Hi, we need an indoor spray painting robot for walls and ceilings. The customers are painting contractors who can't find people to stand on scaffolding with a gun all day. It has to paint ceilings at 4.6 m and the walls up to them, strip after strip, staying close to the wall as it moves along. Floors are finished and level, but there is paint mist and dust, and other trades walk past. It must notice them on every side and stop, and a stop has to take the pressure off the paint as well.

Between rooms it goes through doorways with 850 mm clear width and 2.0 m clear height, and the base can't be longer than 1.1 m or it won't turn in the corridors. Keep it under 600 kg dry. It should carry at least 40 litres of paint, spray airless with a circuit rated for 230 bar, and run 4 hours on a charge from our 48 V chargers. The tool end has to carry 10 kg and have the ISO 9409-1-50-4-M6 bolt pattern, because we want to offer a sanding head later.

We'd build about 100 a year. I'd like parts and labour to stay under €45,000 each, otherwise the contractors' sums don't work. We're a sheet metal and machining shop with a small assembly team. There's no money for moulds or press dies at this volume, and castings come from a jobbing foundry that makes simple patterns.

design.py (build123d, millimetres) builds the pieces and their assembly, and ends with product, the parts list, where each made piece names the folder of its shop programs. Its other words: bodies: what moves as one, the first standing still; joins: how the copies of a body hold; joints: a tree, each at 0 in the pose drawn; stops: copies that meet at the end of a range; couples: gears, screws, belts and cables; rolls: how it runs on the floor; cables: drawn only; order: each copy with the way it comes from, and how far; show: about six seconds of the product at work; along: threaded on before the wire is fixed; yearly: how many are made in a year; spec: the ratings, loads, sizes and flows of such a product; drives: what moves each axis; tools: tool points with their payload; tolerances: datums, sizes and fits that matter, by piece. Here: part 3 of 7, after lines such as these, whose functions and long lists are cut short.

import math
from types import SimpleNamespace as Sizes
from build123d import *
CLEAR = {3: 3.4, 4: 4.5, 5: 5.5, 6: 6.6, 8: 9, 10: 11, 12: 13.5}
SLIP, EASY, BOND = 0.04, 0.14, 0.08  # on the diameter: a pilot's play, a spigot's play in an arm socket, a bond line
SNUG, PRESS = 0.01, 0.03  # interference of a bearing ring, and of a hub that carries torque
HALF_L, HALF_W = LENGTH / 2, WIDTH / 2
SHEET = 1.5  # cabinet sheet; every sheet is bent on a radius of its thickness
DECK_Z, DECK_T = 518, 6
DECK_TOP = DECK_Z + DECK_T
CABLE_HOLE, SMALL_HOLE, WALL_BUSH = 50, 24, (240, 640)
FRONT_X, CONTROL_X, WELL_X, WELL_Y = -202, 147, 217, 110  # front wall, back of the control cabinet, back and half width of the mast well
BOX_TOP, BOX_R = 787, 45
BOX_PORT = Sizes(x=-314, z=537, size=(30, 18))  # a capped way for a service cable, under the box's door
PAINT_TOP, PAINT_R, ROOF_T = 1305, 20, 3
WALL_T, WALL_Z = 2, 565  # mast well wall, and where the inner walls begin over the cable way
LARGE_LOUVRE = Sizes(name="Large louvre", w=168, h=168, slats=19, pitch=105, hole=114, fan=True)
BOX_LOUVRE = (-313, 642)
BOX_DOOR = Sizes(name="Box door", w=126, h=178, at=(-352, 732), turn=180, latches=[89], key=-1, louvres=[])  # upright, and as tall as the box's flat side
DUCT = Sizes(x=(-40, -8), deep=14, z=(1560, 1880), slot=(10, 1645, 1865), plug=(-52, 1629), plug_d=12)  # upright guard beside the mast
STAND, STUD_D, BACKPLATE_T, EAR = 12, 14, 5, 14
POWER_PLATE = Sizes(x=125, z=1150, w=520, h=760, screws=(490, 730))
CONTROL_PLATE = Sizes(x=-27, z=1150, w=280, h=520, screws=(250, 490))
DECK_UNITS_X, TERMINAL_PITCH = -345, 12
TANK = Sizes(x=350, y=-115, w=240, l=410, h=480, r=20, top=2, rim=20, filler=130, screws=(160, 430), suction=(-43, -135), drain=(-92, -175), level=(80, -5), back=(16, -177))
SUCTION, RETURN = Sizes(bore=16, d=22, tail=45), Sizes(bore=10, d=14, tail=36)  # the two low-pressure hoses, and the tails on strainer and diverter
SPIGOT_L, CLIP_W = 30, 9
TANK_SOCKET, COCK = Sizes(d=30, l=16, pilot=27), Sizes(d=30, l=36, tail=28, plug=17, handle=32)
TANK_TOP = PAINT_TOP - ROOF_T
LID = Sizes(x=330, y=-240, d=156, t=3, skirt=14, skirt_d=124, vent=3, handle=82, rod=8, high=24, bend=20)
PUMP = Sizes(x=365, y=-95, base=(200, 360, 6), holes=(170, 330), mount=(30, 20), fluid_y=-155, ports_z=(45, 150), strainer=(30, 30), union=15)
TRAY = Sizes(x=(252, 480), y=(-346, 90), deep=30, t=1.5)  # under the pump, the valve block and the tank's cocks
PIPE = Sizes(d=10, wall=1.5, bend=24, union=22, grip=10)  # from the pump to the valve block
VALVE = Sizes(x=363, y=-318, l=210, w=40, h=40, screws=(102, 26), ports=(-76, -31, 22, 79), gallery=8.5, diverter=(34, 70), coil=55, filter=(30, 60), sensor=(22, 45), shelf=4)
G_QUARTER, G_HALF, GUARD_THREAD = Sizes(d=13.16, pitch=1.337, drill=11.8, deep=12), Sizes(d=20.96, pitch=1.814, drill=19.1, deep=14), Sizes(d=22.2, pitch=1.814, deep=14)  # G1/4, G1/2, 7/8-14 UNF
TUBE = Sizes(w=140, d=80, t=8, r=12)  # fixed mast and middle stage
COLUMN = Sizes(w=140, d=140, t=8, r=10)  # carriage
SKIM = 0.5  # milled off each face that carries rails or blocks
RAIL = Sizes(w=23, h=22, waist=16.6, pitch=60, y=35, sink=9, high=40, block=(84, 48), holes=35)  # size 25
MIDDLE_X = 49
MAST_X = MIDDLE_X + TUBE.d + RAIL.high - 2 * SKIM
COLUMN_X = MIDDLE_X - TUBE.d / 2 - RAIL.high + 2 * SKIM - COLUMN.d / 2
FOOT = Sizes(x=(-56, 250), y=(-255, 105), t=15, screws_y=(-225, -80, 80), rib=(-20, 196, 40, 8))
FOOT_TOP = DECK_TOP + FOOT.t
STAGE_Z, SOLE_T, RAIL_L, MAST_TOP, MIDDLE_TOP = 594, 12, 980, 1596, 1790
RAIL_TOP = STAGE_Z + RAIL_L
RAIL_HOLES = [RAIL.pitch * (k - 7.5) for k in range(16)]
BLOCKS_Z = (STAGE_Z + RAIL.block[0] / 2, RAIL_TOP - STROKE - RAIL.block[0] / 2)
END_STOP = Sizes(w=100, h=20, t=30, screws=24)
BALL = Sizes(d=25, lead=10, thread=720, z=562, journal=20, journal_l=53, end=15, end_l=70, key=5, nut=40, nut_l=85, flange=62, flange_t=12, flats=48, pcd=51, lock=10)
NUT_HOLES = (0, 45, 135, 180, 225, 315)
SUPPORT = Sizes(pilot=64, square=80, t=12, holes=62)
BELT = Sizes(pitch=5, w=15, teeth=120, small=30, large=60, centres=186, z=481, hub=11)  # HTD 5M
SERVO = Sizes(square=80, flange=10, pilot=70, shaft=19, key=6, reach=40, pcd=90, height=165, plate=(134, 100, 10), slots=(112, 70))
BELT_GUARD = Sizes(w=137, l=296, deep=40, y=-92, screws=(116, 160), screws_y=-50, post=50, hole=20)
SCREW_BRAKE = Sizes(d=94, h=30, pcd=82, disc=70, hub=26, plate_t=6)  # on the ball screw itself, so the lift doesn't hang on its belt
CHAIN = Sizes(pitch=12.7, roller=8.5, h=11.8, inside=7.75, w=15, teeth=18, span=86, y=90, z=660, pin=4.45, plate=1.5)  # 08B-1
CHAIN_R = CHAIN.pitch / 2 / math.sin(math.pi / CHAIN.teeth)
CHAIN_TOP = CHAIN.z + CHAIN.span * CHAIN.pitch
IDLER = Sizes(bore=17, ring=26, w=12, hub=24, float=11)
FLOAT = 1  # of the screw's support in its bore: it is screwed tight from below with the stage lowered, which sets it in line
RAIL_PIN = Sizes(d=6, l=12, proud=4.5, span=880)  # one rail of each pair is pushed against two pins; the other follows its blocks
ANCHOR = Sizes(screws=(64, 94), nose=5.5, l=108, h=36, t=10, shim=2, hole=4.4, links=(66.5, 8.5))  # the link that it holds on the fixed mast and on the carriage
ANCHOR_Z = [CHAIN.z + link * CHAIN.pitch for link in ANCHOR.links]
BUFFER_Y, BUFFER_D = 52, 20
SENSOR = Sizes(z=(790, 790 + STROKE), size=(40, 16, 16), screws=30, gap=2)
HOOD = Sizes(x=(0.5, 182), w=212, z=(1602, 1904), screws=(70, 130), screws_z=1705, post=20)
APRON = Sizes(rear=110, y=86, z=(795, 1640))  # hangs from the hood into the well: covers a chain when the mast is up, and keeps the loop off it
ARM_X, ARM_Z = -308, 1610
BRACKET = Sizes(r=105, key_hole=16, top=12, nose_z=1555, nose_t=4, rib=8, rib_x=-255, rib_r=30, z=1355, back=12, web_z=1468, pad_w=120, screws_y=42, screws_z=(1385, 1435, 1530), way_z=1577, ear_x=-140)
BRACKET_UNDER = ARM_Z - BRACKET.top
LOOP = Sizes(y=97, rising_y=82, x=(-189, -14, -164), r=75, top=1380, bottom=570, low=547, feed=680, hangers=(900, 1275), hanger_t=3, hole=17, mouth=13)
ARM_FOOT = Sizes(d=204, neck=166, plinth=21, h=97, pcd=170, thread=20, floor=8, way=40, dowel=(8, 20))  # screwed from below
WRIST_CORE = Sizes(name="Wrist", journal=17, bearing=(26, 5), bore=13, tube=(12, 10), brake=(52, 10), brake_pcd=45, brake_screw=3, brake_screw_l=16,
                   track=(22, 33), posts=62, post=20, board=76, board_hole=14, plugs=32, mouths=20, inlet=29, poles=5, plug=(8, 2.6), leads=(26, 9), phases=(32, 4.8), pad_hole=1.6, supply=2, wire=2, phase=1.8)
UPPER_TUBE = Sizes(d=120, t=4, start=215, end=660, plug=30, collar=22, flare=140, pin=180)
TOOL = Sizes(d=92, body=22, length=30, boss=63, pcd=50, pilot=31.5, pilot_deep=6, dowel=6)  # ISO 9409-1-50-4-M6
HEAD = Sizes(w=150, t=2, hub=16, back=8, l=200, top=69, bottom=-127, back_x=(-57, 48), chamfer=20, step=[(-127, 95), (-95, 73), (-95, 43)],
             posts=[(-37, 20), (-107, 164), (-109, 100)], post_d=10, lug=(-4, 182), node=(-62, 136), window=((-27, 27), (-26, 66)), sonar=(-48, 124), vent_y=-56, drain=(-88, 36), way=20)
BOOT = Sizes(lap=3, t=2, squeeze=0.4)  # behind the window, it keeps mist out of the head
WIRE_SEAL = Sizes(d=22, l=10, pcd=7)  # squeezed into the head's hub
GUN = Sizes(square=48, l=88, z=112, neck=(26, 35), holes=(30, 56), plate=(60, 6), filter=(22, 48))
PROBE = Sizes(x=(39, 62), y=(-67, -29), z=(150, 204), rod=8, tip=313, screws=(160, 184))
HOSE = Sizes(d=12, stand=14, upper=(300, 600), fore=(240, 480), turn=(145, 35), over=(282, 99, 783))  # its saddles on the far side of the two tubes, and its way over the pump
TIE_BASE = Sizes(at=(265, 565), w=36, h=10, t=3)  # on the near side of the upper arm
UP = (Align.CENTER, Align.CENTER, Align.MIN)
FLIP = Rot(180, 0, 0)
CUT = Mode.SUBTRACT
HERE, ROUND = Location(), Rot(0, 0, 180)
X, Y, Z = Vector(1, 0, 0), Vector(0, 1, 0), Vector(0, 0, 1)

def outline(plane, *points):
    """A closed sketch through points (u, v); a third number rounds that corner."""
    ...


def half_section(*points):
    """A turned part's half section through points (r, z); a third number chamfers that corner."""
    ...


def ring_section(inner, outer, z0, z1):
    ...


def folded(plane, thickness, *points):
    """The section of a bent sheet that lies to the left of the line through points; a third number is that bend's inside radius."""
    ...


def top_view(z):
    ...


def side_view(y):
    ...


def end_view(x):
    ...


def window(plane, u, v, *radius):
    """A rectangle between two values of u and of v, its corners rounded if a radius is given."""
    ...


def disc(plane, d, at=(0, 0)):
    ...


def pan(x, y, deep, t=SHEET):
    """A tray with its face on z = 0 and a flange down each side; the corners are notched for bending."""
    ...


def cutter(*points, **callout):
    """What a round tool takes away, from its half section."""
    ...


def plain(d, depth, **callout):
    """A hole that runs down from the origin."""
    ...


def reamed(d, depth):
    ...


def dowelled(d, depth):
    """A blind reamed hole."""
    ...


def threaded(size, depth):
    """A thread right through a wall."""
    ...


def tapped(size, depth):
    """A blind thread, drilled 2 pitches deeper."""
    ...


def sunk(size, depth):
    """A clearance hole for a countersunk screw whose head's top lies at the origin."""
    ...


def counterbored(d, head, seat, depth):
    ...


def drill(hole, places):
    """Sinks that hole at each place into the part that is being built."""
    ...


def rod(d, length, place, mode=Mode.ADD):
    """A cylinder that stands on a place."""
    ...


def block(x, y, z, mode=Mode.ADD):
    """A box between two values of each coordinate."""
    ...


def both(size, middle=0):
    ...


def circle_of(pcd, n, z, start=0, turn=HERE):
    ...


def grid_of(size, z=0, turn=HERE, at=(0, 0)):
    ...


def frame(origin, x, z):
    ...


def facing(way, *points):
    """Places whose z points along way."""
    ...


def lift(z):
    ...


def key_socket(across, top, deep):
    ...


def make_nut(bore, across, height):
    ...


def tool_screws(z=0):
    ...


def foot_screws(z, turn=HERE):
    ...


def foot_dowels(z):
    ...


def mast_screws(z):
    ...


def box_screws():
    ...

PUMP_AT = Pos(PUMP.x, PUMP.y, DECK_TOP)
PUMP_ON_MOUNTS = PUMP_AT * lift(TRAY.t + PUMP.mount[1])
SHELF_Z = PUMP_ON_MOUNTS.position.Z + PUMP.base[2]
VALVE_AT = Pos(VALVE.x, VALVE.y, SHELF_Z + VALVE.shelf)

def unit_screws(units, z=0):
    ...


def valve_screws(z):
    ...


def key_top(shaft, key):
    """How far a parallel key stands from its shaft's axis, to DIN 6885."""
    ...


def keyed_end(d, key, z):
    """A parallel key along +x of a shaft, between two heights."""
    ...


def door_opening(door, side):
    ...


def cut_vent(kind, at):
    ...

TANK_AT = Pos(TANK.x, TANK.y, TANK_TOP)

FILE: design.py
def make_paint_roof():
    x, y = WELL_X + WALL_T, -WELL_Y - WALL_T
    with BuildPart() as roof:
        extrude(outline(top_view(TANK_TOP), (CONTROL_X, -HALF_W), (HALF_L, -HALF_W, PAINT_R), (HALF_L, WELL_Y), (x, WELL_Y), (x, y, 2 * WALL_T), (CONTROL_X, y)), ROOF_T, Z)
        drill(plain(TANK.filler, ROOF_T), [Pos(LID.x, LID.y, PAINT_TOP)])
        drill(plain(CLEAR[5], ROOF_T), [TANK_AT * place for place in grid_of(TANK.screws, ROOF_T)])
    return roof.part


def make_mast_guard():
    (front, rear), face, (wide, *along) = DUCT.x, WELL_Y - DUCT.deep, DUCT.slot
    with BuildPart() as guard:
        extrude(folded(top_view(DUCT.z[0]), SHEET, (front, WELL_Y), (front, face), (rear, face), (rear, WELL_Y)), DUCT.z[1] - DUCT.z[0], Z)
        extrude(window(side_view(face), both(wide, (front + rear) / 2), along, 2), SHEET, Y, mode=CUT)
    return guard.part


BOX_LOUVRE_AT = frame((BOX_LOUVRE[0], -HALF_W, BOX_LOUVRE[1]), X, -Y)
BOX_PORT_AT = frame((BOX_PORT.x, HALF_W, BOX_PORT.z), X, Y)
BOX_SHOULDER, BOX_FLAT = BOX_TOP - BOX_R, (BOX_R - HALF_L, HALF_W - BOX_R)  # where the box begins to round


def make_box_wall():
    r = BOX_R - SHEET
    with BuildPart() as wall:
        extrude(folded(top_view(DECK_Z), SHEET, (FRONT_X, HALF_W), (-HALF_L, HALF_W, r), (-HALF_L, -HALF_W, r), (FRONT_X, -HALF_W)), BOX_SHOULDER - DECK_Z, Z)
        door_opening(BOX_DOOR, 1)
        cut_vent(LARGE_LOUVRE, BOX_LOUVRE_AT)
        extrude(window(Plane(BOX_PORT_AT), *map(both, BOX_PORT.size), 3), -SHEET, mode=CUT)
        drill(plain(CLEAR[4], SHEET), box_screws())
    return wall.part


def make_port_cap():
    w, h = BOX_PORT.size
    with BuildPart() as cap:
        extrude(window(top_view(0), both(w + 4), both(h + 4), 5), 2, Z)
        extrude(window(top_view(0), both(w), both(h), 3), 4, -Z)
    return cap.part


def make_box_lid():
    (x, y), r, under = BOX_FLAT, BOX_R - SHEET, BOX_TOP - SHEET
    with BuildPart() as lid:
        block((x, FRONT_X), (-y, y), (under, BOX_TOP))
        revolve(window(top_view(BOX_SHOULDER), (x, FRONT_X), (y + r, y + BOX_R)), Axis((0, y, BOX_SHOULDER), X), 90)
        revolve(window(top_view(BOX_SHOULDER), (x, FRONT_X), (-y - BOX_R, -y - r)), Axis((0, -y, BOX_SHOULDER), -X), 90)
        revolve(window(top_view(BOX_SHOULDER), (x - BOX_R, x - r), (-y, y)), Axis((x, 0, BOX_SHOULDER), Y), 90)
    return lid.part


CORNER_AXES = [Rot(0, 0, 120 * k) * Rot(0, math.degrees(math.acos(math.sqrt(1 / 3))), 0) for k in range(3)]


def make_box_corner():
    """An eighth of a ball, pressed and trimmed along z, which leaves a bevel for its welds."""
    root = BOX_R - SHEET + 0.35
    a, b = (Plane(axis).z_dir * root for axis in CORNER_AXES[:2])
    with BuildLine() as side:
        Polyline(a, (0, 0, 0), b)
        ThreePointArc(a, (a + b).normalized() * root, b)
    with BuildPart() as corner:
        extrude([Face(side.wire()).rotate(Axis.Z, 120 * k) for k in range(3)], BOX_R + 1, Z)
        Sphere(BOX_R, rotation=(0, 90, 0), mode=Mode.INTERSECT)
        Sphere(BOX_R - SHEET, rotation=(0, 90, 0), mode=CUT)
    return corner.part


# ================================================================ electrics
POWER_AT = frame((POWER_PLATE.x, WELL_Y + SHEET + STAND + BACKPLATE_T, POWER_PLATE.z), -X, Y)
CONTROL_AT = frame((CONTROL_PLATE.x, -WELL_Y - WALL_T - STAND - BACKPLATE_T, CONTROL_PLATE.z), X, -Y)


def backplate(plate, units):
    with BuildPart() as sheet:
        extrude(window(top_view(0), both(plate.w), both(plate.h), 5), BACKPLATE_T, -Z)
        drill(plain(CLEAR[6], BACKPLATE_T), grid_of(plate.screws))
        drill(threaded(4, BACKPLATE_T), unit_screws(units))
    return sheet.part


def make_backplate_stud():
    with BuildPart() as stud:
        Cylinder(STUD_D / 2, STAND, align=UP)
        drill(threaded(6, STAND), [lift(STAND)])
    return stud.part


def terminals(w, h, deep):
    count = w // 16
    return [Pos(TERMINAL_PITCH * (k - (count - 1) / 2), 8 - h / 2, deep - 10) for k in range(count)]


def electric_unit(w, h, deep, fins, _places):
    """A cased unit with two ears, and a row of screw terminals on a step at its lower edge."""
    with BuildPart() as unit:
        extrude(window(top_view(0), both(w + 2 * EAR), both(h), 3), 3, Z)
        extrude(window(top_view(0), both(w), both(h), 3), deep, Z)
        block(both(w), (-h / 2, 16 - h / 2), (deep - 10, deep), CUT)
        for k in range(fins):
            block(both(5, (w - 16) * ((k + 0.5) / fins - 0.5)), (22 - h / 2, h / 2), (deep - 8, deep), CUT)
        drill(plain(6, 3), terminals(w, h, deep))
        drill(plain(CLEAR[4], 3), [Pos(x, 0, 3) for x in both(w + EAR)])
    return unit.part


# ================================================================ paint circuit; the tank hangs from z = 0
def make_tank_shell():
    (x0, x1), (y0, y1), r = both(TANK.w), both(TANK.l), TANK.r - SHEET
    with BuildPart() as shell:
        extrude(folded(top_view(-TANK.top), SHEET, (x1, 0.1), (x1, y1, r), (x0, y1, r), (x0, y0, r), (x1, y0, r), (x1, -0.1)), TANK.h, -Z)
    return shell.part


def make_tank_top():
    with BuildPart() as top:
        extrude(window(top_view(0), both(TANK.w), both(TANK.l + 2 * TANK.rim), 8), TANK.top, -Z)
        drill(plain(TANK.filler, TANK.top), [Pos(LID.x - TANK.x, LID.y - TANK.y, 0)])
        drill(plain(CLEAR[5], TANK.top), grid_of(TANK.screws))
    return top.part


def make_tank_bottom():
    with BuildPart() as bottom:
        extrude(window(top_view(0), both(TANK.w), both(TANK.l), TANK.r), TANK.top, -Z)
        drill(plain(TANK_SOCKET.pilot + 0.3, TANK.top), [Pos(*at, 0) for at in (TANK.suction, TANK.drain, TANK.level)])
        drill(plain(RETURN.bore + 0.3, TANK.top), [Pos(*TANK.back, 0)])
    return bottom.part


def make_return_spigot():
    r = RETURN.bore / 2
    with BuildPart() as spigot:  # mates with the hose's bore
        revolve(half_section((r - 1.5, TANK.top), (r, TANK.top), (r, 0), (r + 3, 0), (r + 3, -5, 0.5), (r, -5), (r, -22), (r + 0.6, -22), (r - 0.5, -SPIGOT_L), (r - 1.5, -SPIGOT_L)), Axis.Z)
    return spigot.part


def make_tank_socket():
    """Ends flush with the tank's floor, so that the tank runs empty."""
    s, g = TANK_SOCKET, G_HALF
    with BuildPart() as socket:  # mates with G1/2
        revolve(half_section((0, TANK.top), (s.pilot / 2, TANK.top, 0.3), (s.pilot / 2, 0), (s.d / 2, 0), (s.d / 2, -s.l, 0.5), (0, -s.l)), Axis.Z)
        drill(plain(g.d, s.l + TANK.top, drill=g.drill, pitch=g.pitch), [lift(-s.l) * FLIP])
    return socket.part


COCK_PLUG_AT = frame((0, 0, 8 + COCK.l / 2), Z, Y)


def make_cock():
    with BuildPart() as cock:
        add(port_unit(G_HALF, COCK.d, COCK.l, 2))
        rod(SUCTION.bore, COCK.tail, lift(8 + COCK.l))
        rod(SUCTION.bore - 4, 8 + COCK.l + COCK.tail + G_HALF.deep, lift(-G_HALF.deep), CUT)
        rod(COCK.plug + 0.06, COCK.d, COCK_PLUG_AT * lift(-10), CUT)
    return cock.part


def make_cock_plug():
    """Its handle and its bore lie along x."""
    with BuildPart() as plug:
        rod(COCK.plug, COCK.d / 2 + 12, lift(-9.9))
        extrude(window(side_view(-2.5), both(COCK.handle), (COCK.d / 2 + 1, COCK.d / 2 + 14), 3), 5, Y)
        rod(SUCTION.bore - 4, COCK.d, facing(X, (-COCK.d / 2, 0, 0))[0], CUT)
    return plug.part


def make_tank_lid():
    with BuildPart() as lid:
        Cylinder(LID.d / 2, LID.t, align=UP)
        drill(plain(LID.rod + 0.3, LID.t), [Pos(x, 0, LID.t) for x in both(LID.handle)])
        drill(plain(LID.vent, LID.t), [lift(LID.t)])  # lets air in as the paint is drawn
    return lid.part


def make_lid_skirt():
    with BuildPart() as skirt:
        revolve(ring_section(LID.skirt_d - 2 * SHEET, LID.skirt_d, -LID.skirt, 0), Axis.Z, 359.8)
    return skirt.part


def make_lid_handle():
    half, top = LID.handle / 2, LID.t + LID.high
    with BuildPart() as handle:
        with BuildLine(Plane.XZ) as path:
            FilletPolyline((-half, 0), (-half, top), (half, top), (half, 0), radius=LID.bend)
        sweep(disc(top_view(0), LID.rod, (-half, 0)), path.wire())
    return handle.part


def make_drip_tray():
    """Its two ends are welded in tight, and the pump's mounts seal its four holes."""
    (x0, x1), (y0, y1), top = TRAY.x, TRAY.y, DECK_TOP + TRAY.deep
    with BuildPart() as tray:
        extrude(folded(side_view(y0 + TRAY.t), TRAY.t, (x0, top), (x0, DECK_TOP), (x1, DECK_TOP), (x1, top)), y1 - y0 - 2 * TRAY.t, Y)
        drill(plain(CLEAR[6], TRAY.t), [PUMP_AT * place for place in grid_of(PUMP.holes, TRAY.t)])
    return tray.part


def make_tray_end():
    (x0, x1), top = TRAY.x, DECK_TOP + TRAY.deep
    with BuildPart() as end:
        extrude(outline(side_view(0), (x0, top), (x0, DECK_TOP, 2 * TRAY.t), (x1, DECK_TOP, 2 * TRAY.t), (x1, top)), TRAY.t, Y)
    return end.part


def shelf_screws(z):
    """The pump's two front screws."""
    return [PUMP_ON_MOUNTS * place for place in grid_of(PUMP.holes, PUMP.base[2] + z)[::2]]


def make_valve_shelf():
    rear = PUMP.y - PUMP.holes[1] / 2 + 12
    with BuildPart() as shelf:
        extrude(window(top_view(SHELF_Z), both(VALVE.l, VALVE.x), (VALVE.y - VALVE.w / 2 - 4, rear), 6), VALVE.shelf, Z)
        drill(plain(CLEAR[6], VALVE.shelf), shelf_screws(VALVE.shelf))
        drill(threaded(6, VALVE.shelf), [VALVE_AT * place for place in valve_screws(0)])
    return shelf.part


def rubber_mount(d, high, stud, tapped_top=0):
    with BuildPart() as mount:
        revolve(half_section((0, -stud), (3, -stud, 0.6), (3, 0), (d / 2, 0), (d / 2, high, 1), (0, high)), Axis.Z)
        if tapped_top:
            drill(threaded(6, tapped_top), [lift(high)])
    return mount.part


PUMP_PORTS = [frame((25 * side, PUMP.fluid_y, z), Z, X * side) for side, z in zip((-1, 1), PUMP.ports_z)]  # inlet and outlet


def make_paint_pump():
    w, length, t = PUMP.base
    with BuildPart() as pump:  # motor, crank gear and piston section
        extrude(window(top_view(0), both(w), both(length), 10), t, Z)
        extrude(outline(side_view(-125), (-70, t), (70, t), (70, 205, 50), (-70, 205, 50)), 100, Y)
        revolve(outline(top_view(95), (0, -25), (65, -25), (65, 150), (52, 150), (52, 172, 8), (0, 172)), Axis((0, 0, 95), Y))
        block(both(80), (110, 135), (t, 50))
        block(both(50), both(30, 60), (150, 175))
        extrude(window(top_view(25), both(50), (PUMP.fluid_y - 25, -125), 8), 165, Z)
        rod(19, PIPE.union, PUMP_PORTS[1])
        drill(counterbored(PIPE.d - 2 * PIPE.wall, PIPE.d, PIPE.grip, PIPE.union), [PUMP_PORTS[1] * lift(PIPE.union)])
        rod(G_HALF.d, G_HALF.deep - 2, PUMP_PORTS[0])
        drill(plain(SUCTION.bore - 4, 2 * G_HALF.deep), [PUMP_PORTS[0] * lift(G_HALF.deep - 2)])
        drill(plain(CLEAR[6], t), grid_of(PUMP.holes, t))
    return pump.part


def valve_ports():
    """The inlet behind, the plug and the transducer in the ends, and the four on top."""
    ends = [facing(X * side, (side * VALVE.l / 2, 0, VALVE.h / 2))[0] for side in (1, -1)]
    return facing(Y, (VALVE.ports[-1], VALVE.w / 2, VALVE.h / 2)) + ends + [Pos(x, 0, VALVE.h) for x in VALVE.ports]


def make_valve_block():
    g = G_QUARTER
    with BuildPart() as valve:
        Box(VALVE.l, VALVE.w, VALVE.h, align=UP)
        drill(plain(VALVE.gallery, VALVE.l / 2), valve_ports()[1:3])
        drill(cutter((0, 0), (g.d / 2, 0), (g.d / 2, -g.deep), (g.drill / 2, -g.deep), (g.drill / 2, -g.deep - 3), (0, -g.deep - 3 - 0.3 * g.drill), d=g.d, depth=g.deep, drill=g.drill, pitch=g.pitch, blind=g.deep + 3), valve_ports())
        drill(plain(CLEAR[6], VALVE.h), valve_screws(VALVE.h))
    return valve.part


def port_unit(port, d, length, corner=1, tail=0):
    """A round unit that screws into a port: thread, hexagon, body and perhaps a hose tail."""
    with BuildPart() as unit:
        extrude(key_socket(round(port.d + 6), 0, 0), 8)
        rod(port.d, port.deep - 2, FLIP)
        if length:
            revolve(outline(Plane.XZ, (0, 8), (d / 2, 8, corner), (d / 2, 8 + length, corner), (0, 8 + length)), Axis.Z)
        if tail:
            rod(port.d - 1, tail, lift(8 + length))
            drill(plain(port.d - 6, 8 + length + tail + port.deep), [lift(8 + length + tail)])
    return unit.part


def make_pipe_union():
    with BuildPart() as union:
        add(port_unit(G_QUARTER, 19, PIPE.union - 8))
        drill(counterbored(PIPE.d - 2 * PIPE.wall, PIPE.d, PIPE.grip, PIPE.union + G_QUARTER.deep), [lift(PIPE.union)])
    return union.part


def pipe_run():
    """The pressure pipe's corners, from the pump's union to the block's."""
    start, end = ((place * lift(PIPE.union - PIPE.grip)).position for place in (PUMP_ON_MOUNTS * PUMP_PORTS[1], VALVE_AT * valve_ports()[0]))
    return [start, Vector(end.X, start.Y, start.Z), Vector(end.X, start.Y, end.Z), end]


def make_pressure_pipe():
    with BuildPart() as pipe:
        with BuildLine() as path:
            FilletPolyline(*pipe_run(), radius=PIPE.bend)
        with BuildSketch(Plane(pipe_run()[0], z_dir=X)):
            Circle(PIPE.d / 2)
            Circle(PIPE.d / 2 - PIPE.wall, mode=CUT)
        sweep(path=path.wire())
    return pipe.part


SWIVEL = Sizes(bore=11, tail=32)  # on the gun's filter
STRAINER_TAIL = PUMP.union + 3 + PUMP.strainer[0] / 2


def tail_level(length):
    return 8 + length / 2


def angle_unit(port, d, length, hose):
    """A round unit whose hose tail points aside, along x."""
    tail = facing(X, (0, 0, tail_level(length)))[0]
    with BuildPart() as unit:
        add(port_unit(port, d, length, 2))
        rod(hose.bore, hose.tail, tail)
        rod(hose.bore - 4, hose.tail, tail, CUT)
        rod(port.d - 7, tail_level(length) + port.deep, lift(-port.deep), CUT)
    return unit.part

def make_intake_strainer():
    """Its neck seats on the pump's inlet under a union nut, so it goes on and off without turning."""
    length, d = PUMP.strainer
    neck, tail = G_HALF.deep - 2, facing(X, (0, 0, STRAINER_TAIL))[0]
    with BuildPart() as strainer:
        revolve(half_section((0, neck), (9, neck), (9, neck + 1.5), (7.5, neck + 1.5), (7.5, PUMP.union + 3), (d / 2, PUMP.union + 3, 2), (d / 2, PUMP.union + 3 + length, 2), (0, PUMP.union + 3 + length)), Axis.Z)
        rod(SUCTION.bore, SUCTION.tail, tail)
        rod(SUCTION.bore - 4, SUCTION.tail, tail, CUT)
        rod(SUCTION.bore - 4, STRAINER_TAIL, HERE, CUT)
    return strainer.part


def make_strainer_nut():
    with BuildPart() as nut:
        add(make_nut(15.4, 27, PUMP.union))
        rod(G_HALF.d, G_HALF.deep - 1.5, HERE, CUT)
    return nut.part


def make_diverter_valve():
    with BuildPart() as valve:
        add(angle_unit(G_QUARTER, *VALVE.diverter, RETURN))
        rod(38, VALVE.coil, lift(8 + VALVE.diverter[1]))
    return valve.part


SUCTION_SOCKET, DRAIN_SOCKET, LEVEL_SOCKET, RETURN_SPIGOT = (TANK_AT * Pos(*at, -2 * TANK.top - TANK.h) for at in (TANK.suction, TANK.drain, TANK.level, TANK.back))
SOCKET_MOUTH = lift(-TANK_SOCKET.l) * FLIP
SUCTION_AT = Pos((PUMP_ON_MOUNTS * PUMP_PORTS[0] * lift(STRAINER_TAIL)).position)  # the foot of each low-pressure hose, on its unit's axis
TO_RETURN = RETURN_SPIGOT.position - (VALVE_AT * valve_ports()[-1]).position
DIVERTER_AT = VALVE_AT * valve_ports()[-1] * Rot(0, 0, math.degrees(math.atan2(TO_RETURN.Y, TO_RETURN.X)))
RETURN_AT = DIVERTER_AT * lift(tail_level(VALVE.diverter[1]))
RETURN_RUN = math.hypot(TO_RETURN.X, TO_RETURN.Y)
HOSE_TOPS = [SUCTION_SOCKET * lift(-TANK_SOCKET.l - 8 - COCK.l - 4), RETURN_SPIGOT * lift(-6)]


def make_suction_hose():
    with BuildPart() as hose:
        revolve(ring_section(SUCTION.bore, SUCTION.d, PUMP.strainer[1] / 2 + 7, HOSE_TOPS[0].position.Z - SUCTION_AT.position.Z), Axis.Z)
    return hose.part


def make_return_hose():
    start = VALVE.diverter[0] / 2 + 2
    with BuildPart() as hose:
        with BuildLine(Plane.XZ) as path:
            FilletPolyline((start, 0), (RETURN_RUN, 0), (RETURN_RUN, HOSE_TOPS[1].position.Z - RETURN_AT.position.Z), radius=3 * RETURN.d)
        with BuildSketch(end_view(start)):
            Circle(RETURN.d / 2)
            Circle(RETURN.bore / 2, mode=CUT)
        sweep(path=path.wire())
    return hose.part


def hose_clip(hose):
    r = hose.d / 2
    with BuildPart() as clip:  # band and worm housing
        revolve(ring_section(hose.d, hose.d + 1.4, *both(CLIP_W)), Axis.Z)
        block((-r - 8, -r - 0.4), both(14), both(CLIP_W))
    return clip.part


# ================================================================ mast: each tube about its own axis, at its height in the robot
def box_tube(tube, z, *skimmed):
    """Hollow section, with the front (-1) or rear (1) face milled flat."""
    extrude(window(top_view(z[0]), both(tube.d), both(tube.w), tube.r), z[1] - z[0], Z)
    extrude(window(top_view(z[0]), both(tube.d - 2 * tube.t), both(tube.w - 2 * tube.t), tube.r - tube.t), z[1] - z[0], Z, mode=CUT)
    for side in skimmed:
        block((side * (tube.d / 2 - SKIM), side * tube.d / 2), both(tube.w), z, CUT)


SEAT_X = SKIM - TUBE.d / 2  # the rails' seat on a tube
RAIL_PLACES = [frame((SEAT_X, y, STAGE_Z + RAIL_L / 2), Z, -X) for y in both(2 * RAIL.y)]
STOP_PLACE = frame((SEAT_X, 0, RAIL_TOP + END_STOP.h / 2), Y, -X)
SENSOR_PLACES = [frame((SEAT_X, 0, z), Z, -X) for z in SENSOR.z]


def rail_screws(z):
    return [at * Pos(x, 0, z) for at in RAIL_PLACES for x in RAIL_HOLES]


def block_places(tube):
    """Each block's rail seat, behind the tube that it carries."""
    return [frame((tube.d / 2 - SKIM + RAIL.high, y, z), Z, -X) for y in both(2 * RAIL.y) for z in BLOCKS_Z]


def block_screws(tube):
    return [at * place for at in block_places(tube) for place in grid_of((RAIL.holes, RAIL.holes), RAIL.high + tube.t - SKIM)]


def stop_screws(z):
    return [Pos(x, 0, z) * FLIP for x in both(END_STOP.screws)]


def sensor_screws(z):
    return [Pos(x, 0, z) for x in both(SENSOR.screws)]


def through_both(tube, screws):
    """A screw's hole in one wall, and a hole for its key in the wall across."""
    drill(plain(CLEAR[6], tube.t), screws)
    drill(plain(11, tube.t + 2), [place * lift(tube.d - tube.t + 1) for place in screws])


def anchor_places(strand, z):
    """The chain anchors on the rear (1) or front (-1) strand, about the middle stage's axis."""
    return [frame((strand * CHAIN_R, side * (TUBE.w / 2 + ANCHOR.shim + ANCHOR.t / 2), z), X * strand, Y * side) for side in (-1, 1)]


def anchor_screws(strand, z, shift, level):
    return [Pos(shift, 0, 0) * at * Pos(x, 0, level) for at in anchor_places(strand, z) for x in ANCHOR.screws]


def rail_pins(z):
    return [RAIL_PLACES[1] * Pos(x, (RAIL.w + RAIL_PIN.d) / 2, z) for x in both(RAIL_PIN.span)]


def rail_holes():
    drill(threaded(6, TUBE.t), rail_screws(0))
    drill(reamed(RAIL_PIN.d - PRESS, TUBE.t), rail_pins(0))
    through_both(TUBE, [STOP_PLACE * place for place in stop_screws(SKIM - TUBE.t)])


def make_fixed_mast():
    with BuildPart() as tube:
        box_tube(TUBE, (FOOT_TOP, MAST_TOP), -1)
        rail_holes()
        drill(threaded(3, TUBE.t), [at * place for at in SENSOR_PLACES for place in sensor_screws(0)])
        drill(threaded(8, TUBE.t), anchor_screws(1, ANCHOR_Z[0], MIDDLE_X - MAST_X, -ANCHOR.t / 2 - ANCHOR.shim))
    return tube.part


def idler_places():
    """The lower and the upper idler of each side."""
    return [frame((0, side * CHAIN.y, z), X, Y * side) for side in (-1, 1) for z in (CHAIN.z, CHAIN_TOP)]


def make_middle_mast():
    with BuildPart() as tube:
        box_tube(TUBE, (STAGE_Z, MIDDLE_TOP), -1, 1)
        rail_holes()
        through_both(TUBE, block_screws(TUBE))
        walls = [place * lift(TUBE.w / 2 - CHAIN.y) for place in idler_places()]
        drill(threaded(8, TUBE.t), walls[::2])
        drill(plain(IDLER.hub - 3.9, TUBE.t), walls[1::2])
    return tube.part


def make_carriage_column():
    with BuildPart() as tube:
        box_tube(COLUMN, (STAGE_Z, BRACKET_UNDER), 1)
        through_both(COLUMN, block_screws(COLUMN))
        drill(threaded(8, COLUMN.t), anchor_screws(-1, ANCHOR_Z[1], MIDDLE_X - COLUMN_X, -ANCHOR.t / 2 - ANCHOR.shim))
    return tube.part


SCREW_AT, SERVO_AT = Pos(MIDDLE_X, 0, 0), Pos(MIDDLE_X, -BELT.centres, DECK_TOP)
BELT_GUARD_AT = Pos(MIDDLE_X, BELT_GUARD.y, DECK_TOP) * FLIP


def make_mast_foot():
    with BuildPart() as foot:
        extrude(window(top_view(DECK_TOP), FOOT.x, FOOT.y, 10), FOOT.t, Z)
        extrude(window(Plane(SERVO_AT), both(SERVO.square + 4), both(SERVO.square + 8), 4), FOOT.t, Z, mode=CUT)
        extrude(window(top_view(DECK_TOP), (135, 205), (-220, -105), 12), FOOT.t, Z, mode=CUT)
        drill(plain(CLEAR[10], FOOT.t), mast_screws(FOOT_TOP))
        drill(plain(SUPPORT.pilot + FLOAT, FOOT.t), [SCREW_AT * lift(FOOT_TOP)])
        drill(plain(7.5, FOOT.t), [SCREW_AT * place for place in support_screws(FOOT_TOP)])
        drill(threaded(6, FOOT.t), [SCREW_AT * place for place in buffer_places()])
        drill(threaded(8, FOOT.t), [SERVO_AT * place for place in grid_of(SERVO.slots, FOOT.t)])
        drill(threaded(5, FOOT.t), [BELT_GUARD_AT * place for place in guard_posts(-FOOT.t, FLIP)])
    return foot.part


def buffer_places():
    return [Pos(0, y, FOOT_TOP) for y in both(2 * BUFFER_Y)]


def support_screws(z, turn=HERE):
    return grid_of((SUPPORT.holes, SUPPORT.holes), z, turn)


def guard_posts(z, turn=HERE):
    return grid_of(BELT_GUARD.screws, z, turn, (0, BELT_GUARD.screws_y))


def make_mast_rib():
    front, rear, high, t = FOOT.rib
    with BuildPart() as rib:
        extrude(outline(side_view(0), (front, 0), (rear, 0), (rear, high, 5), (MIDDLE_X + 10, high, 20), (front, 12, 5)), t, Y)
    return rib.part


def nut_screws(z, turn=HERE):
    return [Rot(0, 0, angle) * Pos(BALL.pcd / 2, 0, z) * turn for angle in NUT_HOLES]


def make_stage_sole():
    """Carries the ball nut; its nose is the carriage's lower stop."""
    with BuildPart() as sole:
        extrude(window(top_view(0), (-TUBE.d / 2 - 34, TUBE.d / 2 - SKIM), both(TUBE.w - 2), 8), SOLE_T, -Z)
        drill(reamed(BALL.nut + SLIP, SOLE_T), [HERE])
        drill(threaded(6, SOLE_T), nut_screws(0))
    return sole.part


def make_end_stop():
    with BuildPart() as stop:
        Box(END_STOP.w, END_STOP.h, END_STOP.t, align=UP)
        drill(tapped(6, 17), stop_screws(0))
    return stop.part


def make_sensor_flag():
    with BuildPart() as flag:
        Box(20, SENSOR.size[1], RAIL.high - SENSOR.size[2] - SENSOR.gap, align=UP)
    return flag.part


def make_limit_sensor():
    length, w, high = SENSOR.size
    with BuildPart() as sensor:
        extrude(window(top_view(0), both(length), both(w), 2), high, Z)
        drill(counterbored(CLEAR[3], 6, 4, high), sensor_screws(high))
    return sensor.part


def make_idler_axle():
    """z = 0 is the chain's middle."""
    r, seat, wall = IDLER.bore / 2, -IDLER.w / 2, TUBE.w / 2 - CHAIN.y
    with BuildPart() as axle:
        revolve(half_section((0, wall - TUBE.t), (IDLER.hub / 2 - 2, wall - TUBE.t, 0.5), (IDLER.hub / 2 - 2, wall), (IDLER.hub / 2, wall), (IDLER.hub / 2, seat, 0.5), (r - 0.01, seat), (r - 0.01, -seat - 0.3, 0.5), (0, -seat - 0.3)), Axis.Z)
        drill(tapped(6, 13), [lift(-seat - 0.3)])
    return axle.part


def make_tension_bush():
    """A lower idler's axle: its bore lets it shift 1.5 each way before its screw clamps it, which sets the chain."""
    r, bore, seat, wall = IDLER.bore / 2 - 0.01, IDLER.float / 2, -IDLER.w / 2, TUBE.w / 2 - CHAIN.y
    with BuildPart() as bush:
        revolve(half_section((bore, wall), (IDLER.hub / 2, wall, 0.5), (IDLER.hub / 2, seat, 0.5), (r, seat), (r, -seat - 0.3, 0.5), (bore, -seat - 0.3)), Axis.Z)
    return bush.part


def make_idler_sprocket():
    with BuildPart() as sprocket:
        revolve(half_section((IDLER.ring / 2 + 0.1, -IDLER.w / 2), (23, -IDLER.w / 2), (23, -3.6), (CHAIN_R, -3.6), (CHAIN_R + 3, -2), (CHAIN_R + 3, 2), (CHAIN_R, 3.6), (23, 3.6), (23, IDLER.w / 2), (IDLER.ring / 2 + 0.1, IDLER.w / 2)), Axis.Z)
        with BuildSketch():
            with PolarLocations(CHAIN_R + 2, CHAIN.teeth):
                SlotOverall(CHAIN.roller + 4.06, CHAIN.roller + 0.06)
        extrude(amount=4, both=True, mode=CUT)
    return sprocket.part


def make_lift_chain():
    """Round two sprockets, at the origin and up y; the links' plates are drawn as two bands"""
    span, wrap = CHAIN.span * CHAIN.pitch, CHAIN.teeth // 2
    run = [(CHAIN_R, k * CHAIN.pitch) for k in range(CHAIN.span)] + [(CHAIN_R * math.cos(math.pi * k / wrap), span + CHAIN_R * math.sin(math.pi * k / wrap)) for k in range(wrap)]
    with BuildPart() as chain:
        with BuildSketch(top_view(CHAIN.inside / 2), top_view(-CHAIN.w / 2)):
            with Locations((0, span / 2)):
                SlotCenterToCenter(span, 2 * CHAIN_R + CHAIN.h, rotation=90)
                SlotCenterToCenter(span, 2 * CHAIN_R - CHAIN.h, rotation=90, mode=CUT)
        extrude(amount=(CHAIN.w - CHAIN.inside) / 2)
        with Locations(*run, *[(-x, span - y) for x, y in run]):
            Cylinder(CHAIN.roller / 2, CHAIN.inside)
        drill(plain(CHAIN.pin + 0.05, CHAIN.w), [Pos(strand * CHAIN_R, y, CHAIN.w / 2) for strand, link in zip((1, -1), ANCHOR.links) for y in both(CHAIN.pitch, link * CHAIN.pitch)])
    return chain.part


def make_chain_anchor():
    """x runs from the chain's strand toward the tube that holds it."""
    a = ANCHOR
    with BuildPart() as anchor:
        extrude(outline(top_view(-a.t / 2), (-a.nose, -a.h / 2, 2), (20, -a.h / 2, 10), (a.l, -14, 6), (a.l, 14, 6), (20, a.h / 2, 10), (-a.nose, a.h / 2, 2)), a.t, Z)
        drill(sunk(8, a.t), [Pos(x, 0, a.t / 2) for x in a.screws])
        drill(reamed(a.hole, a.t), link_pins(a.t / 2))
    return anchor.part


def link_pins(z):
    return [Pos(0, y, z) for y in both(CHAIN.pitch)]


def make_anchor_shim():
    """Keeps an anchor clear of the middle stage."""
    a = ANCHOR
    with BuildPart() as shim:
        extrude(window(top_view(-a.t / 2), (a.screws[0] - 10, a.l), both(28), 3), a.shim, -Z)
        drill(plain(CLEAR[8], a.shim), [Pos(x, 0, -a.t / 2) for x in a.screws])
    return shim.part


def make_anchor_link():
    """A connecting link whose two long pins go through the chain into an anchor."""
    outside = CHAIN.y + CHAIN.w / 2 - TUBE.w / 2 - ANCHOR.shim - ANCHOR.t / 2
    with BuildPart() as link:
        with BuildSketch(top_view(outside)):
            SlotCenterToCenter(CHAIN.pitch, CHAIN.h, rotation=90)
        extrude(amount=CHAIN.plate)
        for place in link_pins(0.5 - ANCHOR.t / 2):
            rod(CHAIN.pin, outside + ANCHOR.t / 2 - 0.5, place)
    return link.part


def rail_section(plane, play=0.0):
    half, waist = RAIL.w / 2 + play, RAIL.waist / 2 + play
    side = [(half, 0), (half, 6), (waist, 9.5), (waist, 13), (half, 16), (half, RAIL.h - 2 + play), (half - 2, RAIL.h + play)]
    return outline(plane, *side, *[(-u, v) for u, v in side[::-1]])


def make_guide_rail():
    with BuildPart() as rail:
        extrude(rail_section(end_view(-RAIL_L / 2)), RAIL_L, X)
        drill(counterbored(7, 11, RAIL.sink, RAIL.h), [Pos(x, 0, RAIL.h) for x in RAIL_HOLES])
    return rail.part


def make_guide_block():
    length, w = RAIL.block
    with BuildPart() as carriage:
        block(both(length - 26), both(w), (6.5, RAIL.high))
        block(both(length), both(w - 1), (6.5, RAIL.high - 1))
        extrude(rail_section(end_view(-length / 2), 0.03), length, X, mode=CUT)
        drill(threaded(6, 8), grid_of((RAIL.holes, RAIL.holes), RAIL.high))
    return carriage.part


BALL_SEAT = BALL.z - BALL.journal_l  # the pulley's shoulder


def make_ball_screw():
    b, end = BALL, BALL_SEAT - BALL.end_l
    with BuildPart() as screw:  # the ball track is drawn smooth
        revolve(half_section((0, end), (b.end / 2, end, 0.5), (b.end / 2, BALL_SEAT), (b.journal / 2, BALL_SEAT, 0.5), (b.journal / 2, b.z), (b.d / 2, b.z), (b.d / 2, b.z + b.thread, 1), (0, b.z + b.thread)), Axis.Z)
        keyed_end(b.end, b.key, (BELT.z + 2, BALL_SEAT - 1))
        keyed_end(b.end, b.key, (end + 2, end + 22))
    return screw.part


def make_ball_nut():
    """z = 0 is the face of its flange that bears the sole."""
    b = BALL
    with BuildPart() as nut:
        revolve(half_section((b.d / 2 + 0.05, -b.flange_t), (b.flange / 2, -b.flange_t), (b.flange / 2, 0), (b.nut / 2, 0), (b.nut / 2, b.nut_l - b.flange_t, 1), (b.d / 2 + 0.05, b.nut_l - b.flange_t)), Axis.Z)
        block(both(b.flange), both(b.flats), both(2 * b.nut_l), Mode.INTERSECT)
        drill(plain(CLEAR[6], b.flange_t), nut_screws(0))
    return nut.part


def make_screw_support():
    s, bottom = SUPPORT, BALL_SEAT + BALL.lock - FOOT_TOP
    with BuildPart() as housing:  # with a pair of angular contact bearings
        extrude(window(top_view(0), both(s.square), both(s.square), 8), s.t, Z)
        rod(s.pilot, -bottom - 1, FLIP)
        revolve(half_section((0, bottom), (15.05, bottom), (15.05, bottom + 4), (23.05, bottom + 4), (23.05, s.t - 3), (15.05, s.t - 3), (15.05, s.t), (0, s.t)), Axis.Z, mode=CUT)
        drill(threaded(6, s.t), support_screws(s.t))
    return housing.part


def make_support_sleeve():
    bottom, top, bore = BALL_SEAT + BALL.lock - FOOT_TOP, BALL.z - FOOT_TOP, BALL.journal / 2
    with BuildPart() as sleeve:
        revolve(half_section((bore, bottom), (15, bottom), (15, bottom + 4), (23, bottom + 4), (23, SUPPORT.t - 3.05), (15, SUPPORT.t - 3.05), (15, top), (bore, top, 0.5)), Axis.Z)
    return sleeve.part


def servo_screws(z):
    return circle_of(SERVO.pcd, 4, z, 45)


def make_servo_plate():
    w, length, t = SERVO.plate
    with BuildPart() as plate:
        extrude(window(top_view(0), both(w), both(length), 6), t, -Z)
        drill(reamed(SERVO.pilot + SLIP, t), [HERE])
        drill(threaded(6, t), servo_screws(0))
        with BuildSketch():  # slots to tighten the belt
            with Locations(*grid_of(SERVO.slots)):
                SlotCenterToCenter(6, CLEAR[8], rotation=90)
        extrude(amount=-t, mode=CUT)
    return plate.part


def make_lift_servo():
    s = SERVO
    with BuildPart() as servo:
        extrude(window(top_view(0), both(s.square), both(s.square), 5), s.height, Z)
        for corner in grid_of((s.square, s.square), s.flange):  # room for the screws
            rod(38, s.height, corner, CUT)
        block(both(40), both(22), (s.height, s.height + 14))
        rod(s.pilot, 3, FLIP)
        drill(plain(CLEAR[6], s.flange), servo_screws(s.flange))
        drill(counterbored(28, s.shaft + 0.1, 5, 9), [lift(-3) * FLIP])
    return servo.part


def make_lift_servo_shaft():
    s = SERVO
    with BuildPart() as shaft:
        revolve(half_section((0, -s.reach), (s.shaft / 2, -s.reach, 0.5), (s.shaft / 2, 2), (13.9, 2), (13.9, 5.9), (0, 5.9)), Axis.Z)
        keyed_end(s.shaft, s.key, (2 - s.reach, -12))
    return shaft.part


BELT_R = [teeth * BELT.pitch / (2 * math.pi) for teeth in (BELT.large, BELT.small)]
BELT_SLANT = math.asin((BELT_R[0] - BELT_R[1]) / BELT.centres)
BELT_RUN, BELT_WRAP = BELT.centres * math.cos(BELT_SLANT), BELT_R[1] * (math.pi - 2 * BELT_SLANT)
BELT_LAND, BELT_BACK, BELT_TOOTH = 0.57, 1.17, [(-1.7, 0), (-1.1, 1.5), (0, 2.05), (1.1, 1.5), (1.7, 0)]
# The angle of one groove in each pulley
BELT_PHASE = [math.degrees(BELT_SLANT - math.pi / 2 + (2 * BELT_RUN + BELT_WRAP) % BELT.pitch / BELT_R[0]), math.degrees(math.pi / 2 - BELT_SLANT + BELT_RUN % BELT.pitch / BELT_R[1])]


def belt_point(along, out):
    """The large pulley is at the origin and the small one along x; along runs clockwise on the pitch line."""
    large, small = BELT_R
    if along < BELT_RUN:
        return Vector(along, large + out).rotate(Axis.Z, -math.degrees(BELT_SLANT))
    if along < BELT_RUN + BELT_WRAP:
        return Vector(BELT.centres, 0) + Vector(0, small + out).rotate(Axis.Z, -math.degrees(BELT_SLANT + (along - BELT_RUN) / small))
    past = along - 2 * BELT_RUN - BELT_WRAP
    if past < 0:
        return Vector(-past, -large - out).rotate(Axis.Z, math.degrees(BELT_SLANT))
    return Vector(0, -large - out).rotate(Axis.Z, math.degrees(BELT_SLANT - past / large))


def make_lift_belt():
    ends = [belt_point(along, BELT_BACK) for along in (0, BELT_RUN, BELT_RUN + BELT_WRAP, 2 * BELT_RUN + BELT_WRAP)]
    with BuildPart() as belt:
        with BuildSketch():
            with BuildLine():
                Line(*ends[:2])
                ThreePointArc(ends[1], (BELT.centres + BELT_R[1] + BELT_BACK, 0), ends[2])
                Line(*ends[2:])
                ThreePointArc(ends[3], (-BELT_R[0] - BELT_BACK, 0), ends[0])
            make_face()
            Polygon(*[tuple(belt_point(k * BELT.pitch + u, 0.04 - BELT_LAND - deep))[:2] for k in range(BELT.teeth) for u, deep in BELT_TOOTH][::-1], align=None, mode=CUT)
        extrude(amount=BELT.w)
    return belt.part


PULLEY_HUB, PULLEY_SCREW_Z = 36, BELT.w + 2 + BELT.hub / 2


def pulley(which, bore, key):
    """z = 0 is the belt's lower edge. Only the small one has flanges, so the belt slides onto the large one."""
    r, teeth = BELT_R[which] - BELT_LAND, (BELT.large, BELT.small)[which]
    with BuildPart() as wheel:
        with BuildSketch(top_view(-0.5)):
            Circle(r)
            with PolarLocations(r - 0.5, teeth, BELT_PHASE[which]):
                Circle(1.85, mode=CUT)
        extrude(amount=BELT.w + 1)
        for z in (-2, BELT.w + 0.5) if which else ():
            rod(2 * r + 6, 1.5, lift(z))
        rod(PULLEY_HUB, BELT.hub + 2, lift(BELT.w))
        rod(bore, BELT.w + 4 + BELT.hub, lift(-2), CUT)
        block((0, key_top(bore, key) + 0.3), both(key), (-2, BELT.w + 2 + BELT.hub), CUT)
        drill(threaded(5, PULLEY_HUB / 2 - bore / 2), facing(X, (PULLEY_HUB / 2, 0, PULLEY_SCREW_Z)))
    return wheel.part


def make_belt_guard():
    """Keeps a hand that comes through the waist or the battery bay off the belt."""
    with BuildPart() as guard:
        pan(both(BELT_GUARD.w), both(BELT_GUARD.l), BELT_GUARD.deep)
        drill(plain(CLEAR[5], SHEET), guard_posts(0))
        drill(plain(BELT_GUARD.hole, SHEET), [BRAKE_AXIS])
    return guard.part


BRAKE_AXIS = Pos(0, BELT_GUARD.y, 0)  # the ball screw, seen from the guard


def screw_brake_screws(z):
    return circle_of(SCREW_BRAKE.pcd, 3, z, 90)


def make_brake_plate():
    """Hangs on the guard's posts; the brake centres itself on the screw before the plate is tightened."""
    t, (w, length) = SCREW_BRAKE.plate_t, BELT_GUARD.screws
    with BuildPart() as plate:
        extrude(window(top_view(0), both(w + 20), both(length + 20, BELT_GUARD.screws_y), 10), t, Z)
        extrude(window(top_view(0), both(w - 24), (BELT_GUARD.y + 56, BELT_GUARD.screws_y + length / 2 - 8), 10), t, Z, mode=CUT)
        drill(plain(CLEAR[6], t), guard_posts(t))
        drill(plain(BELT_GUARD.hole, t), [BRAKE_AXIS * lift(t)])
        drill(threaded(5, t), [BRAKE_AXIS * place for place in screw_brake_screws(t)])
    return plate.part


def make_screw_brake():
    b = SCREW_BRAKE
    r, hub, lining = b.d / 2, b.hub / 2 + 0.1, b.disc / 2 + 0.5
    with BuildPart() as body:  # friction plate, armature, coil and encoder
        revolve(half_section((hub, 0), (r, 0), (r, b.h, 1), (hub, b.h), (hub, 9), (lining, 9), (lining, 3), (hub, 3)), Axis.Z)
        drill(plain(CLEAR[5], b.h), screw_brake_screws(b.h))
    return body.part


def make_screw_brake_disc():
    b, bore = SCREW_BRAKE, BALL.end / 2
    with BuildPart() as rotor:
        revolve(half_section((bore, 1, 0.5), (b.hub / 2, 1), (b.hub / 2, 3.1), (b.disc / 2, 3.1), (b.disc / 2, 8.9), (b.hub / 2, 8.9), (b.hub / 2, b.h - 3), (bore, b.h - 3)), Axis.Z)
        block((0, key_top(BALL.end, BALL.key) + 0.3), both(BALL.key), (0, b.h), CUT)
    return rotor.part


def hood_screws():
    return [frame((HOOD.x[1], 0, HOOD.screws_z), Y, X) * place for place in grid_of(HOOD.screws)]


def hood_flank(start, y):
    """A side of the hood, clipped where the back is bent."""
    rear, (low, high) = HOOD.x[1] - SHEET, HOOD.z
    return outline(side_view(y), (start, low), (rear, low), (rear, high - 3 * SHEET), (rear - SHEET, high - SHEET), (start, high - SHEET))


def make_mast_hood():
    """The front and the door side."""
    (front, rear), half = HOOD.x, HOOD.w / 2
    with BuildPart() as hood:
        extrude(folded(top_view(HOOD.z[0]), SHEET, (front, half), (front, -half), (rear, -half)), HOOD.z[1] - HOOD.z[0], Z)
        extrude(hood_flank(front, -half), HOOD.w, Y, mode=Mode.INTERSECT)
    return hood.part


def make_mast_hood_side():
    with BuildPart() as side:
        extrude(hood_flank(HOOD.x[0] + SHEET, HOOD.w / 2), SHEET, -Y)
    return side.part


def make_mast_hood_back():
    (front, rear), (low, high) = HOOD.x, HOOD.z
    with BuildPart() as back:
        extrude(folded(side_view(-HOOD.w / 2), SHEET, (rear, low), (rear, high), (front, high)), HOOD.w, Y)
        drill(plain(CLEAR[5], SHEET), hood_screws())
    return back.part


def make_hood_post():
    length = HOOD.x[1] - SHEET - (MIDDLE_X - SEAT_X)
    with BuildPart() as post:
        revolve(half_section((0, -length), (HOOD.post / 2, -length, 1), (HOOD.post / 2, 0, 0.5), (0, 0)), Axis.Z)
        drill(tapped(5, 12), [HERE])
    return post.part


def make_mast_apron():
    """About its middle, so that it serves the other side upside down."""
    front, side, (low, high) = HOOD.x[0] + SHEET, HOOD.w / 2 - SHEET, APRON.z
    with BuildPart() as apron:
        extrude(folded(top_view((low - high) / 2), SHEET, (APRON.rear, side), (front, side), (front, APRON.y)), high - low, Z)
    return apron.part


# ================================================================ arm bracket
BACK_X, COLUMN_FRONT = FRONT_X + BRACKET.back, COLUMN_X - COLUMN.d / 2
BRACKET_BUSHES = [Pos(LOOP.x[2], LOOP.rising_y, ARM_Z), *facing(X, (BACK_X, -LOOP.rising_y, BRACKET.way_z))]  # for the hose and the arm cable


def bracket_screws(x):
    return facing(-X, *[(x, y, z) for y in both(2 * BRACKET.screws_y) for z in BRACKET.screws_z])


def make_carriage_pad():
    with BuildPart() as pad:
        block((BACK_X, COLUMN_FRONT), both(BRACKET.pad_w), (BRACKET.z + 5, BRACKET.nose_z))
        drill(threaded(10, COLUMN_FRONT - BACK_X), bracket_screws(BACK_X))
    return pad.part


def make_bracket_top():
    r, half = BRACKET.r, COLUMN.w / 2
    with BuildPart() as top:
        extrude(outline(top_view(BRACKET_UNDER), (ARM_X, -r), (BACK_X, -r), (BACK_X, -half, 10), (COLUMN_X + half, -half, 10), (COLUMN_X + half, half, 10), (BRACKET.ear_x, half, 10), (BRACKET.ear_x, r, 10), (ARM_X, r)), BRACKET.top, Z)
        rod(2 * r, BRACKET.top, Pos(ARM_X, 0, BRACKET_UNDER))
        drill(plain(ARM_FOOT.way, BRACKET.top), [Pos(ARM_X, 0, ARM_Z)])
        drill(reamed(ARM_FOOT.dowel[0], BRACKET.top), [Pos(ARM_X, 0, 0) * place for place in foot_dowels(ARM_Z)])
        drill(plain(CLEAR[8], BRACKET.top), [Pos(ARM_X, 0, 0) * place for place in foot_screws(ARM_Z)])
        drill(plain(SMALL_HOLE, BRACKET.top), [BRACKET_BUSHES[0]])  # the hose's nut passes before the bush goes in
    return top.part


def make_bracket_nose():
    with BuildPart() as nose:
        revolve(window(end_view(0), (BRACKET.r - BRACKET.nose_t, BRACKET.r), (BRACKET.nose_z, BRACKET_UNDER)), Axis.Z, 180)
    return nose.part


def make_bracket_rib():
    b = BRACKET
    with BuildPart() as rib:
        extrude(outline(side_view(-b.rib / 2), (ARM_X, BRACKET_UNDER), (ARM_X, b.nose_z), (b.rib_x, b.nose_z, b.rib_r), (b.rib_x, b.z, b.rib_r), (FRONT_X, b.z), (FRONT_X, BRACKET_UNDER)), b.rib, Y)
    return rib.part


def make_bracket_web():
    with BuildPart() as web:
        block((BRACKET.rib_x, FRONT_X), both(2 * (BRACKET.r - BRACKET.rib)), both(BRACKET.rib, BRACKET.web_z))
        drill(plain(BRACKET.key_hole, BRACKET.rib), [Pos(ARM_X, 0, 0) * foot_screws(BRACKET.web_z + BRACKET.rib / 2)[0]])  # for the key of the foot's rear screw
    return web.part


def make_bracket_back():
    with BuildPart() as back:
        block((FRONT_X, BACK_X), both(2 * BRACKET.r), (BRACKET.z, BRACKET_UNDER))
        drill(sunk(10, BRACKET.back), bracket_screws(FRONT_X))
        drill(plain(SMALL_HOLE, BRACKET.back), [BRACKET_BUSHES[1]])
    return back.part


def saddle(tube):
    """A saddle that the hose snaps into, bonded to a tube whose axis is z."""
    r = tube.d / 2
    with BuildPart() as clip:
        extrude(window(top_view(-8), (r - 4, r + HOSE.stand + 10), both(22), 3), 16, Z)
        rod(tube.d, 16, lift(-8), CUT)
        rod(HOSE.d + 2, 16, Pos(r + HOSE.stand, 0, -8), CUT)
        block((r + HOSE.stand, r + HOSE.stand + 10), both(HOSE.d - 2), both(16), CUT)
    return clip.part


def make_tie_base():
    r = UPPER_TUBE.d / 2
    with BuildPart() as base:
        revolve(ring_section(2 * r, 2 * (r + TIE_BASE.t), *both(TIE_BASE.h)), Axis.Z)
        block((0, 2 * r), both(TIE_BASE.w), both(TIE_BASE.h), Mode.INTERSECT)
        block((r + 0.8, r + 2), both(5), both(TIE_BASE.h), CUT)
    return base.part


# ================================================================ spray head
HEAD_INSIDE = HEAD.w - 2 * HEAD.t
HEAD_TOP = [(HEAD.back_x[1], 0), (HEAD.top, HEAD.chamfer), (HEAD.top, HEAD.l), (HEAD.bottom, HEAD.l)]
HEAD_UNDER = [*HEAD.step, (HEAD.back_x[0], 0)]
HEAD_SONAR = facing(-X, (HEAD.bottom, *HEAD.sonar))[0]
SLOPE = [Vector(x, HEAD.vent_y, z) for x, z in HEAD.step[:2]]
HEAD_VENT = facing((SLOPE[0] - SLOPE[1]).cross(Y), (SLOPE[0] + SLOPE[1]) / 2)[0]
PROBE_MIDDLE = (sum(PROBE.x) / 2, sum(PROBE.y) / 2)
HEAD_DOWEL = Pos(TOOL.pcd / 2, 0, 0)
HEAD_DRAIN = Pos(*HEAD.drain, HEAD.l)
HEAD_HOSE = facing(Y, (0, HEAD.w / 2, GUN.z - tail_level(GUN.filter[1])))[0]
HEAD_UNITS_AT = frame((HEAD.node[0], GUN.square / 2, HEAD.node[1]), Z, -Y)


def make_head_hub():
    r, pilot = TOOL.boss / 2, (TOOL.pilot - SLIP) / 2
    with BuildPart() as hub:  # mates with ISO 9409-1-50-4-M6
        revolve(half_section((HEAD.way / 2, -4, 0.5), (pilot, -4, 0.5), (pilot, 0), (r, 0, 0.5), (r, HEAD.hub, 0.5), (pilot, HEAD.hub), (pilot, HEAD.hub + 4, 0.5), (HEAD.way / 2, HEAD.hub + 4, 0.5)), Axis.Z)
        drill(plain(CLEAR[6], HEAD.hub), tool_screws(HEAD.hub))
        drill(reamed(TOOL.dowel + 0.05, HEAD.hub), [HEAD_DOWEL * lift(HEAD.hub)])
    return hub.part


def wire_seal_holes(z):
    return circle_of(WIRE_SEAL.pcd, 3, z, 60)


def make_wire_seal():
    with BuildPart() as seal:
        Cylinder(WIRE_SEAL.d / 2, WIRE_SEAL.l, align=UP)
        drill(plain(WRIST_CORE.wire, WIRE_SEAL.l), wire_seal_holes(WIRE_SEAL.l))
    return seal.part


def make_head_back():
    with BuildPart() as back:
        block((HEAD.back_x[0] + 1.6, HEAD.back_x[1] - 1.5), both(HEAD_INSIDE), (0, HEAD.back))
        drill(reamed(TOOL.pilot, HEAD.back), [lift(HEAD.back)])
        drill(plain(CLEAR[6], HEAD.back), tool_screws(HEAD.back))
        drill(dowelled(TOOL.dowel + 0.05, 3), [HEAD_DOWEL * FLIP])  # blind, so the dowel can't walk out
    return back.part


def probe_screws(x):
    return facing(X, *[(x, PROBE_MIDDLE[1], z) for z in PROBE.screws])


def make_head_hood():
    with BuildPart() as hood:
        extrude(folded(side_view(-HEAD_INSIDE / 2), HEAD.t, *HEAD_TOP), HEAD_INSIDE, Y)
        extrude(window(top_view(HEAD.l), *HEAD.window, 2), HEAD.t, -Z, mode=CUT)
        extrude(window(top_view(HEAD.l), (PROBE.x[0] - 0.5, PROBE.x[1] + 0.5), (PROBE.y[0] - 0.5, PROBE.y[1] + 0.5), 1), HEAD.t, -Z, mode=CUT)
        drill(plain(CLEAR[4], HEAD.t), probe_screws(HEAD.top))
        drill(plain(CLEAR[4], HEAD.t), [HEAD_DRAIN])
    return hood.part


def make_gun_boot():
    (x0, x1), (y0, y1), hole = *HEAD.window, both(GUN.square - BOOT.squeeze)
    with BuildPart() as boot:
        extrude(window(top_view(HEAD.l - HEAD.t), (x0 - BOOT.lap, x1 + BOOT.lap), (y0 - 2 * BOOT.lap, y1 + BOOT.lap), 4), BOOT.t, -Z)
        extrude(window(top_view(HEAD.l - HEAD.t), hole, hole, 3), BOOT.t, -Z, mode=CUT)
    return boot.part
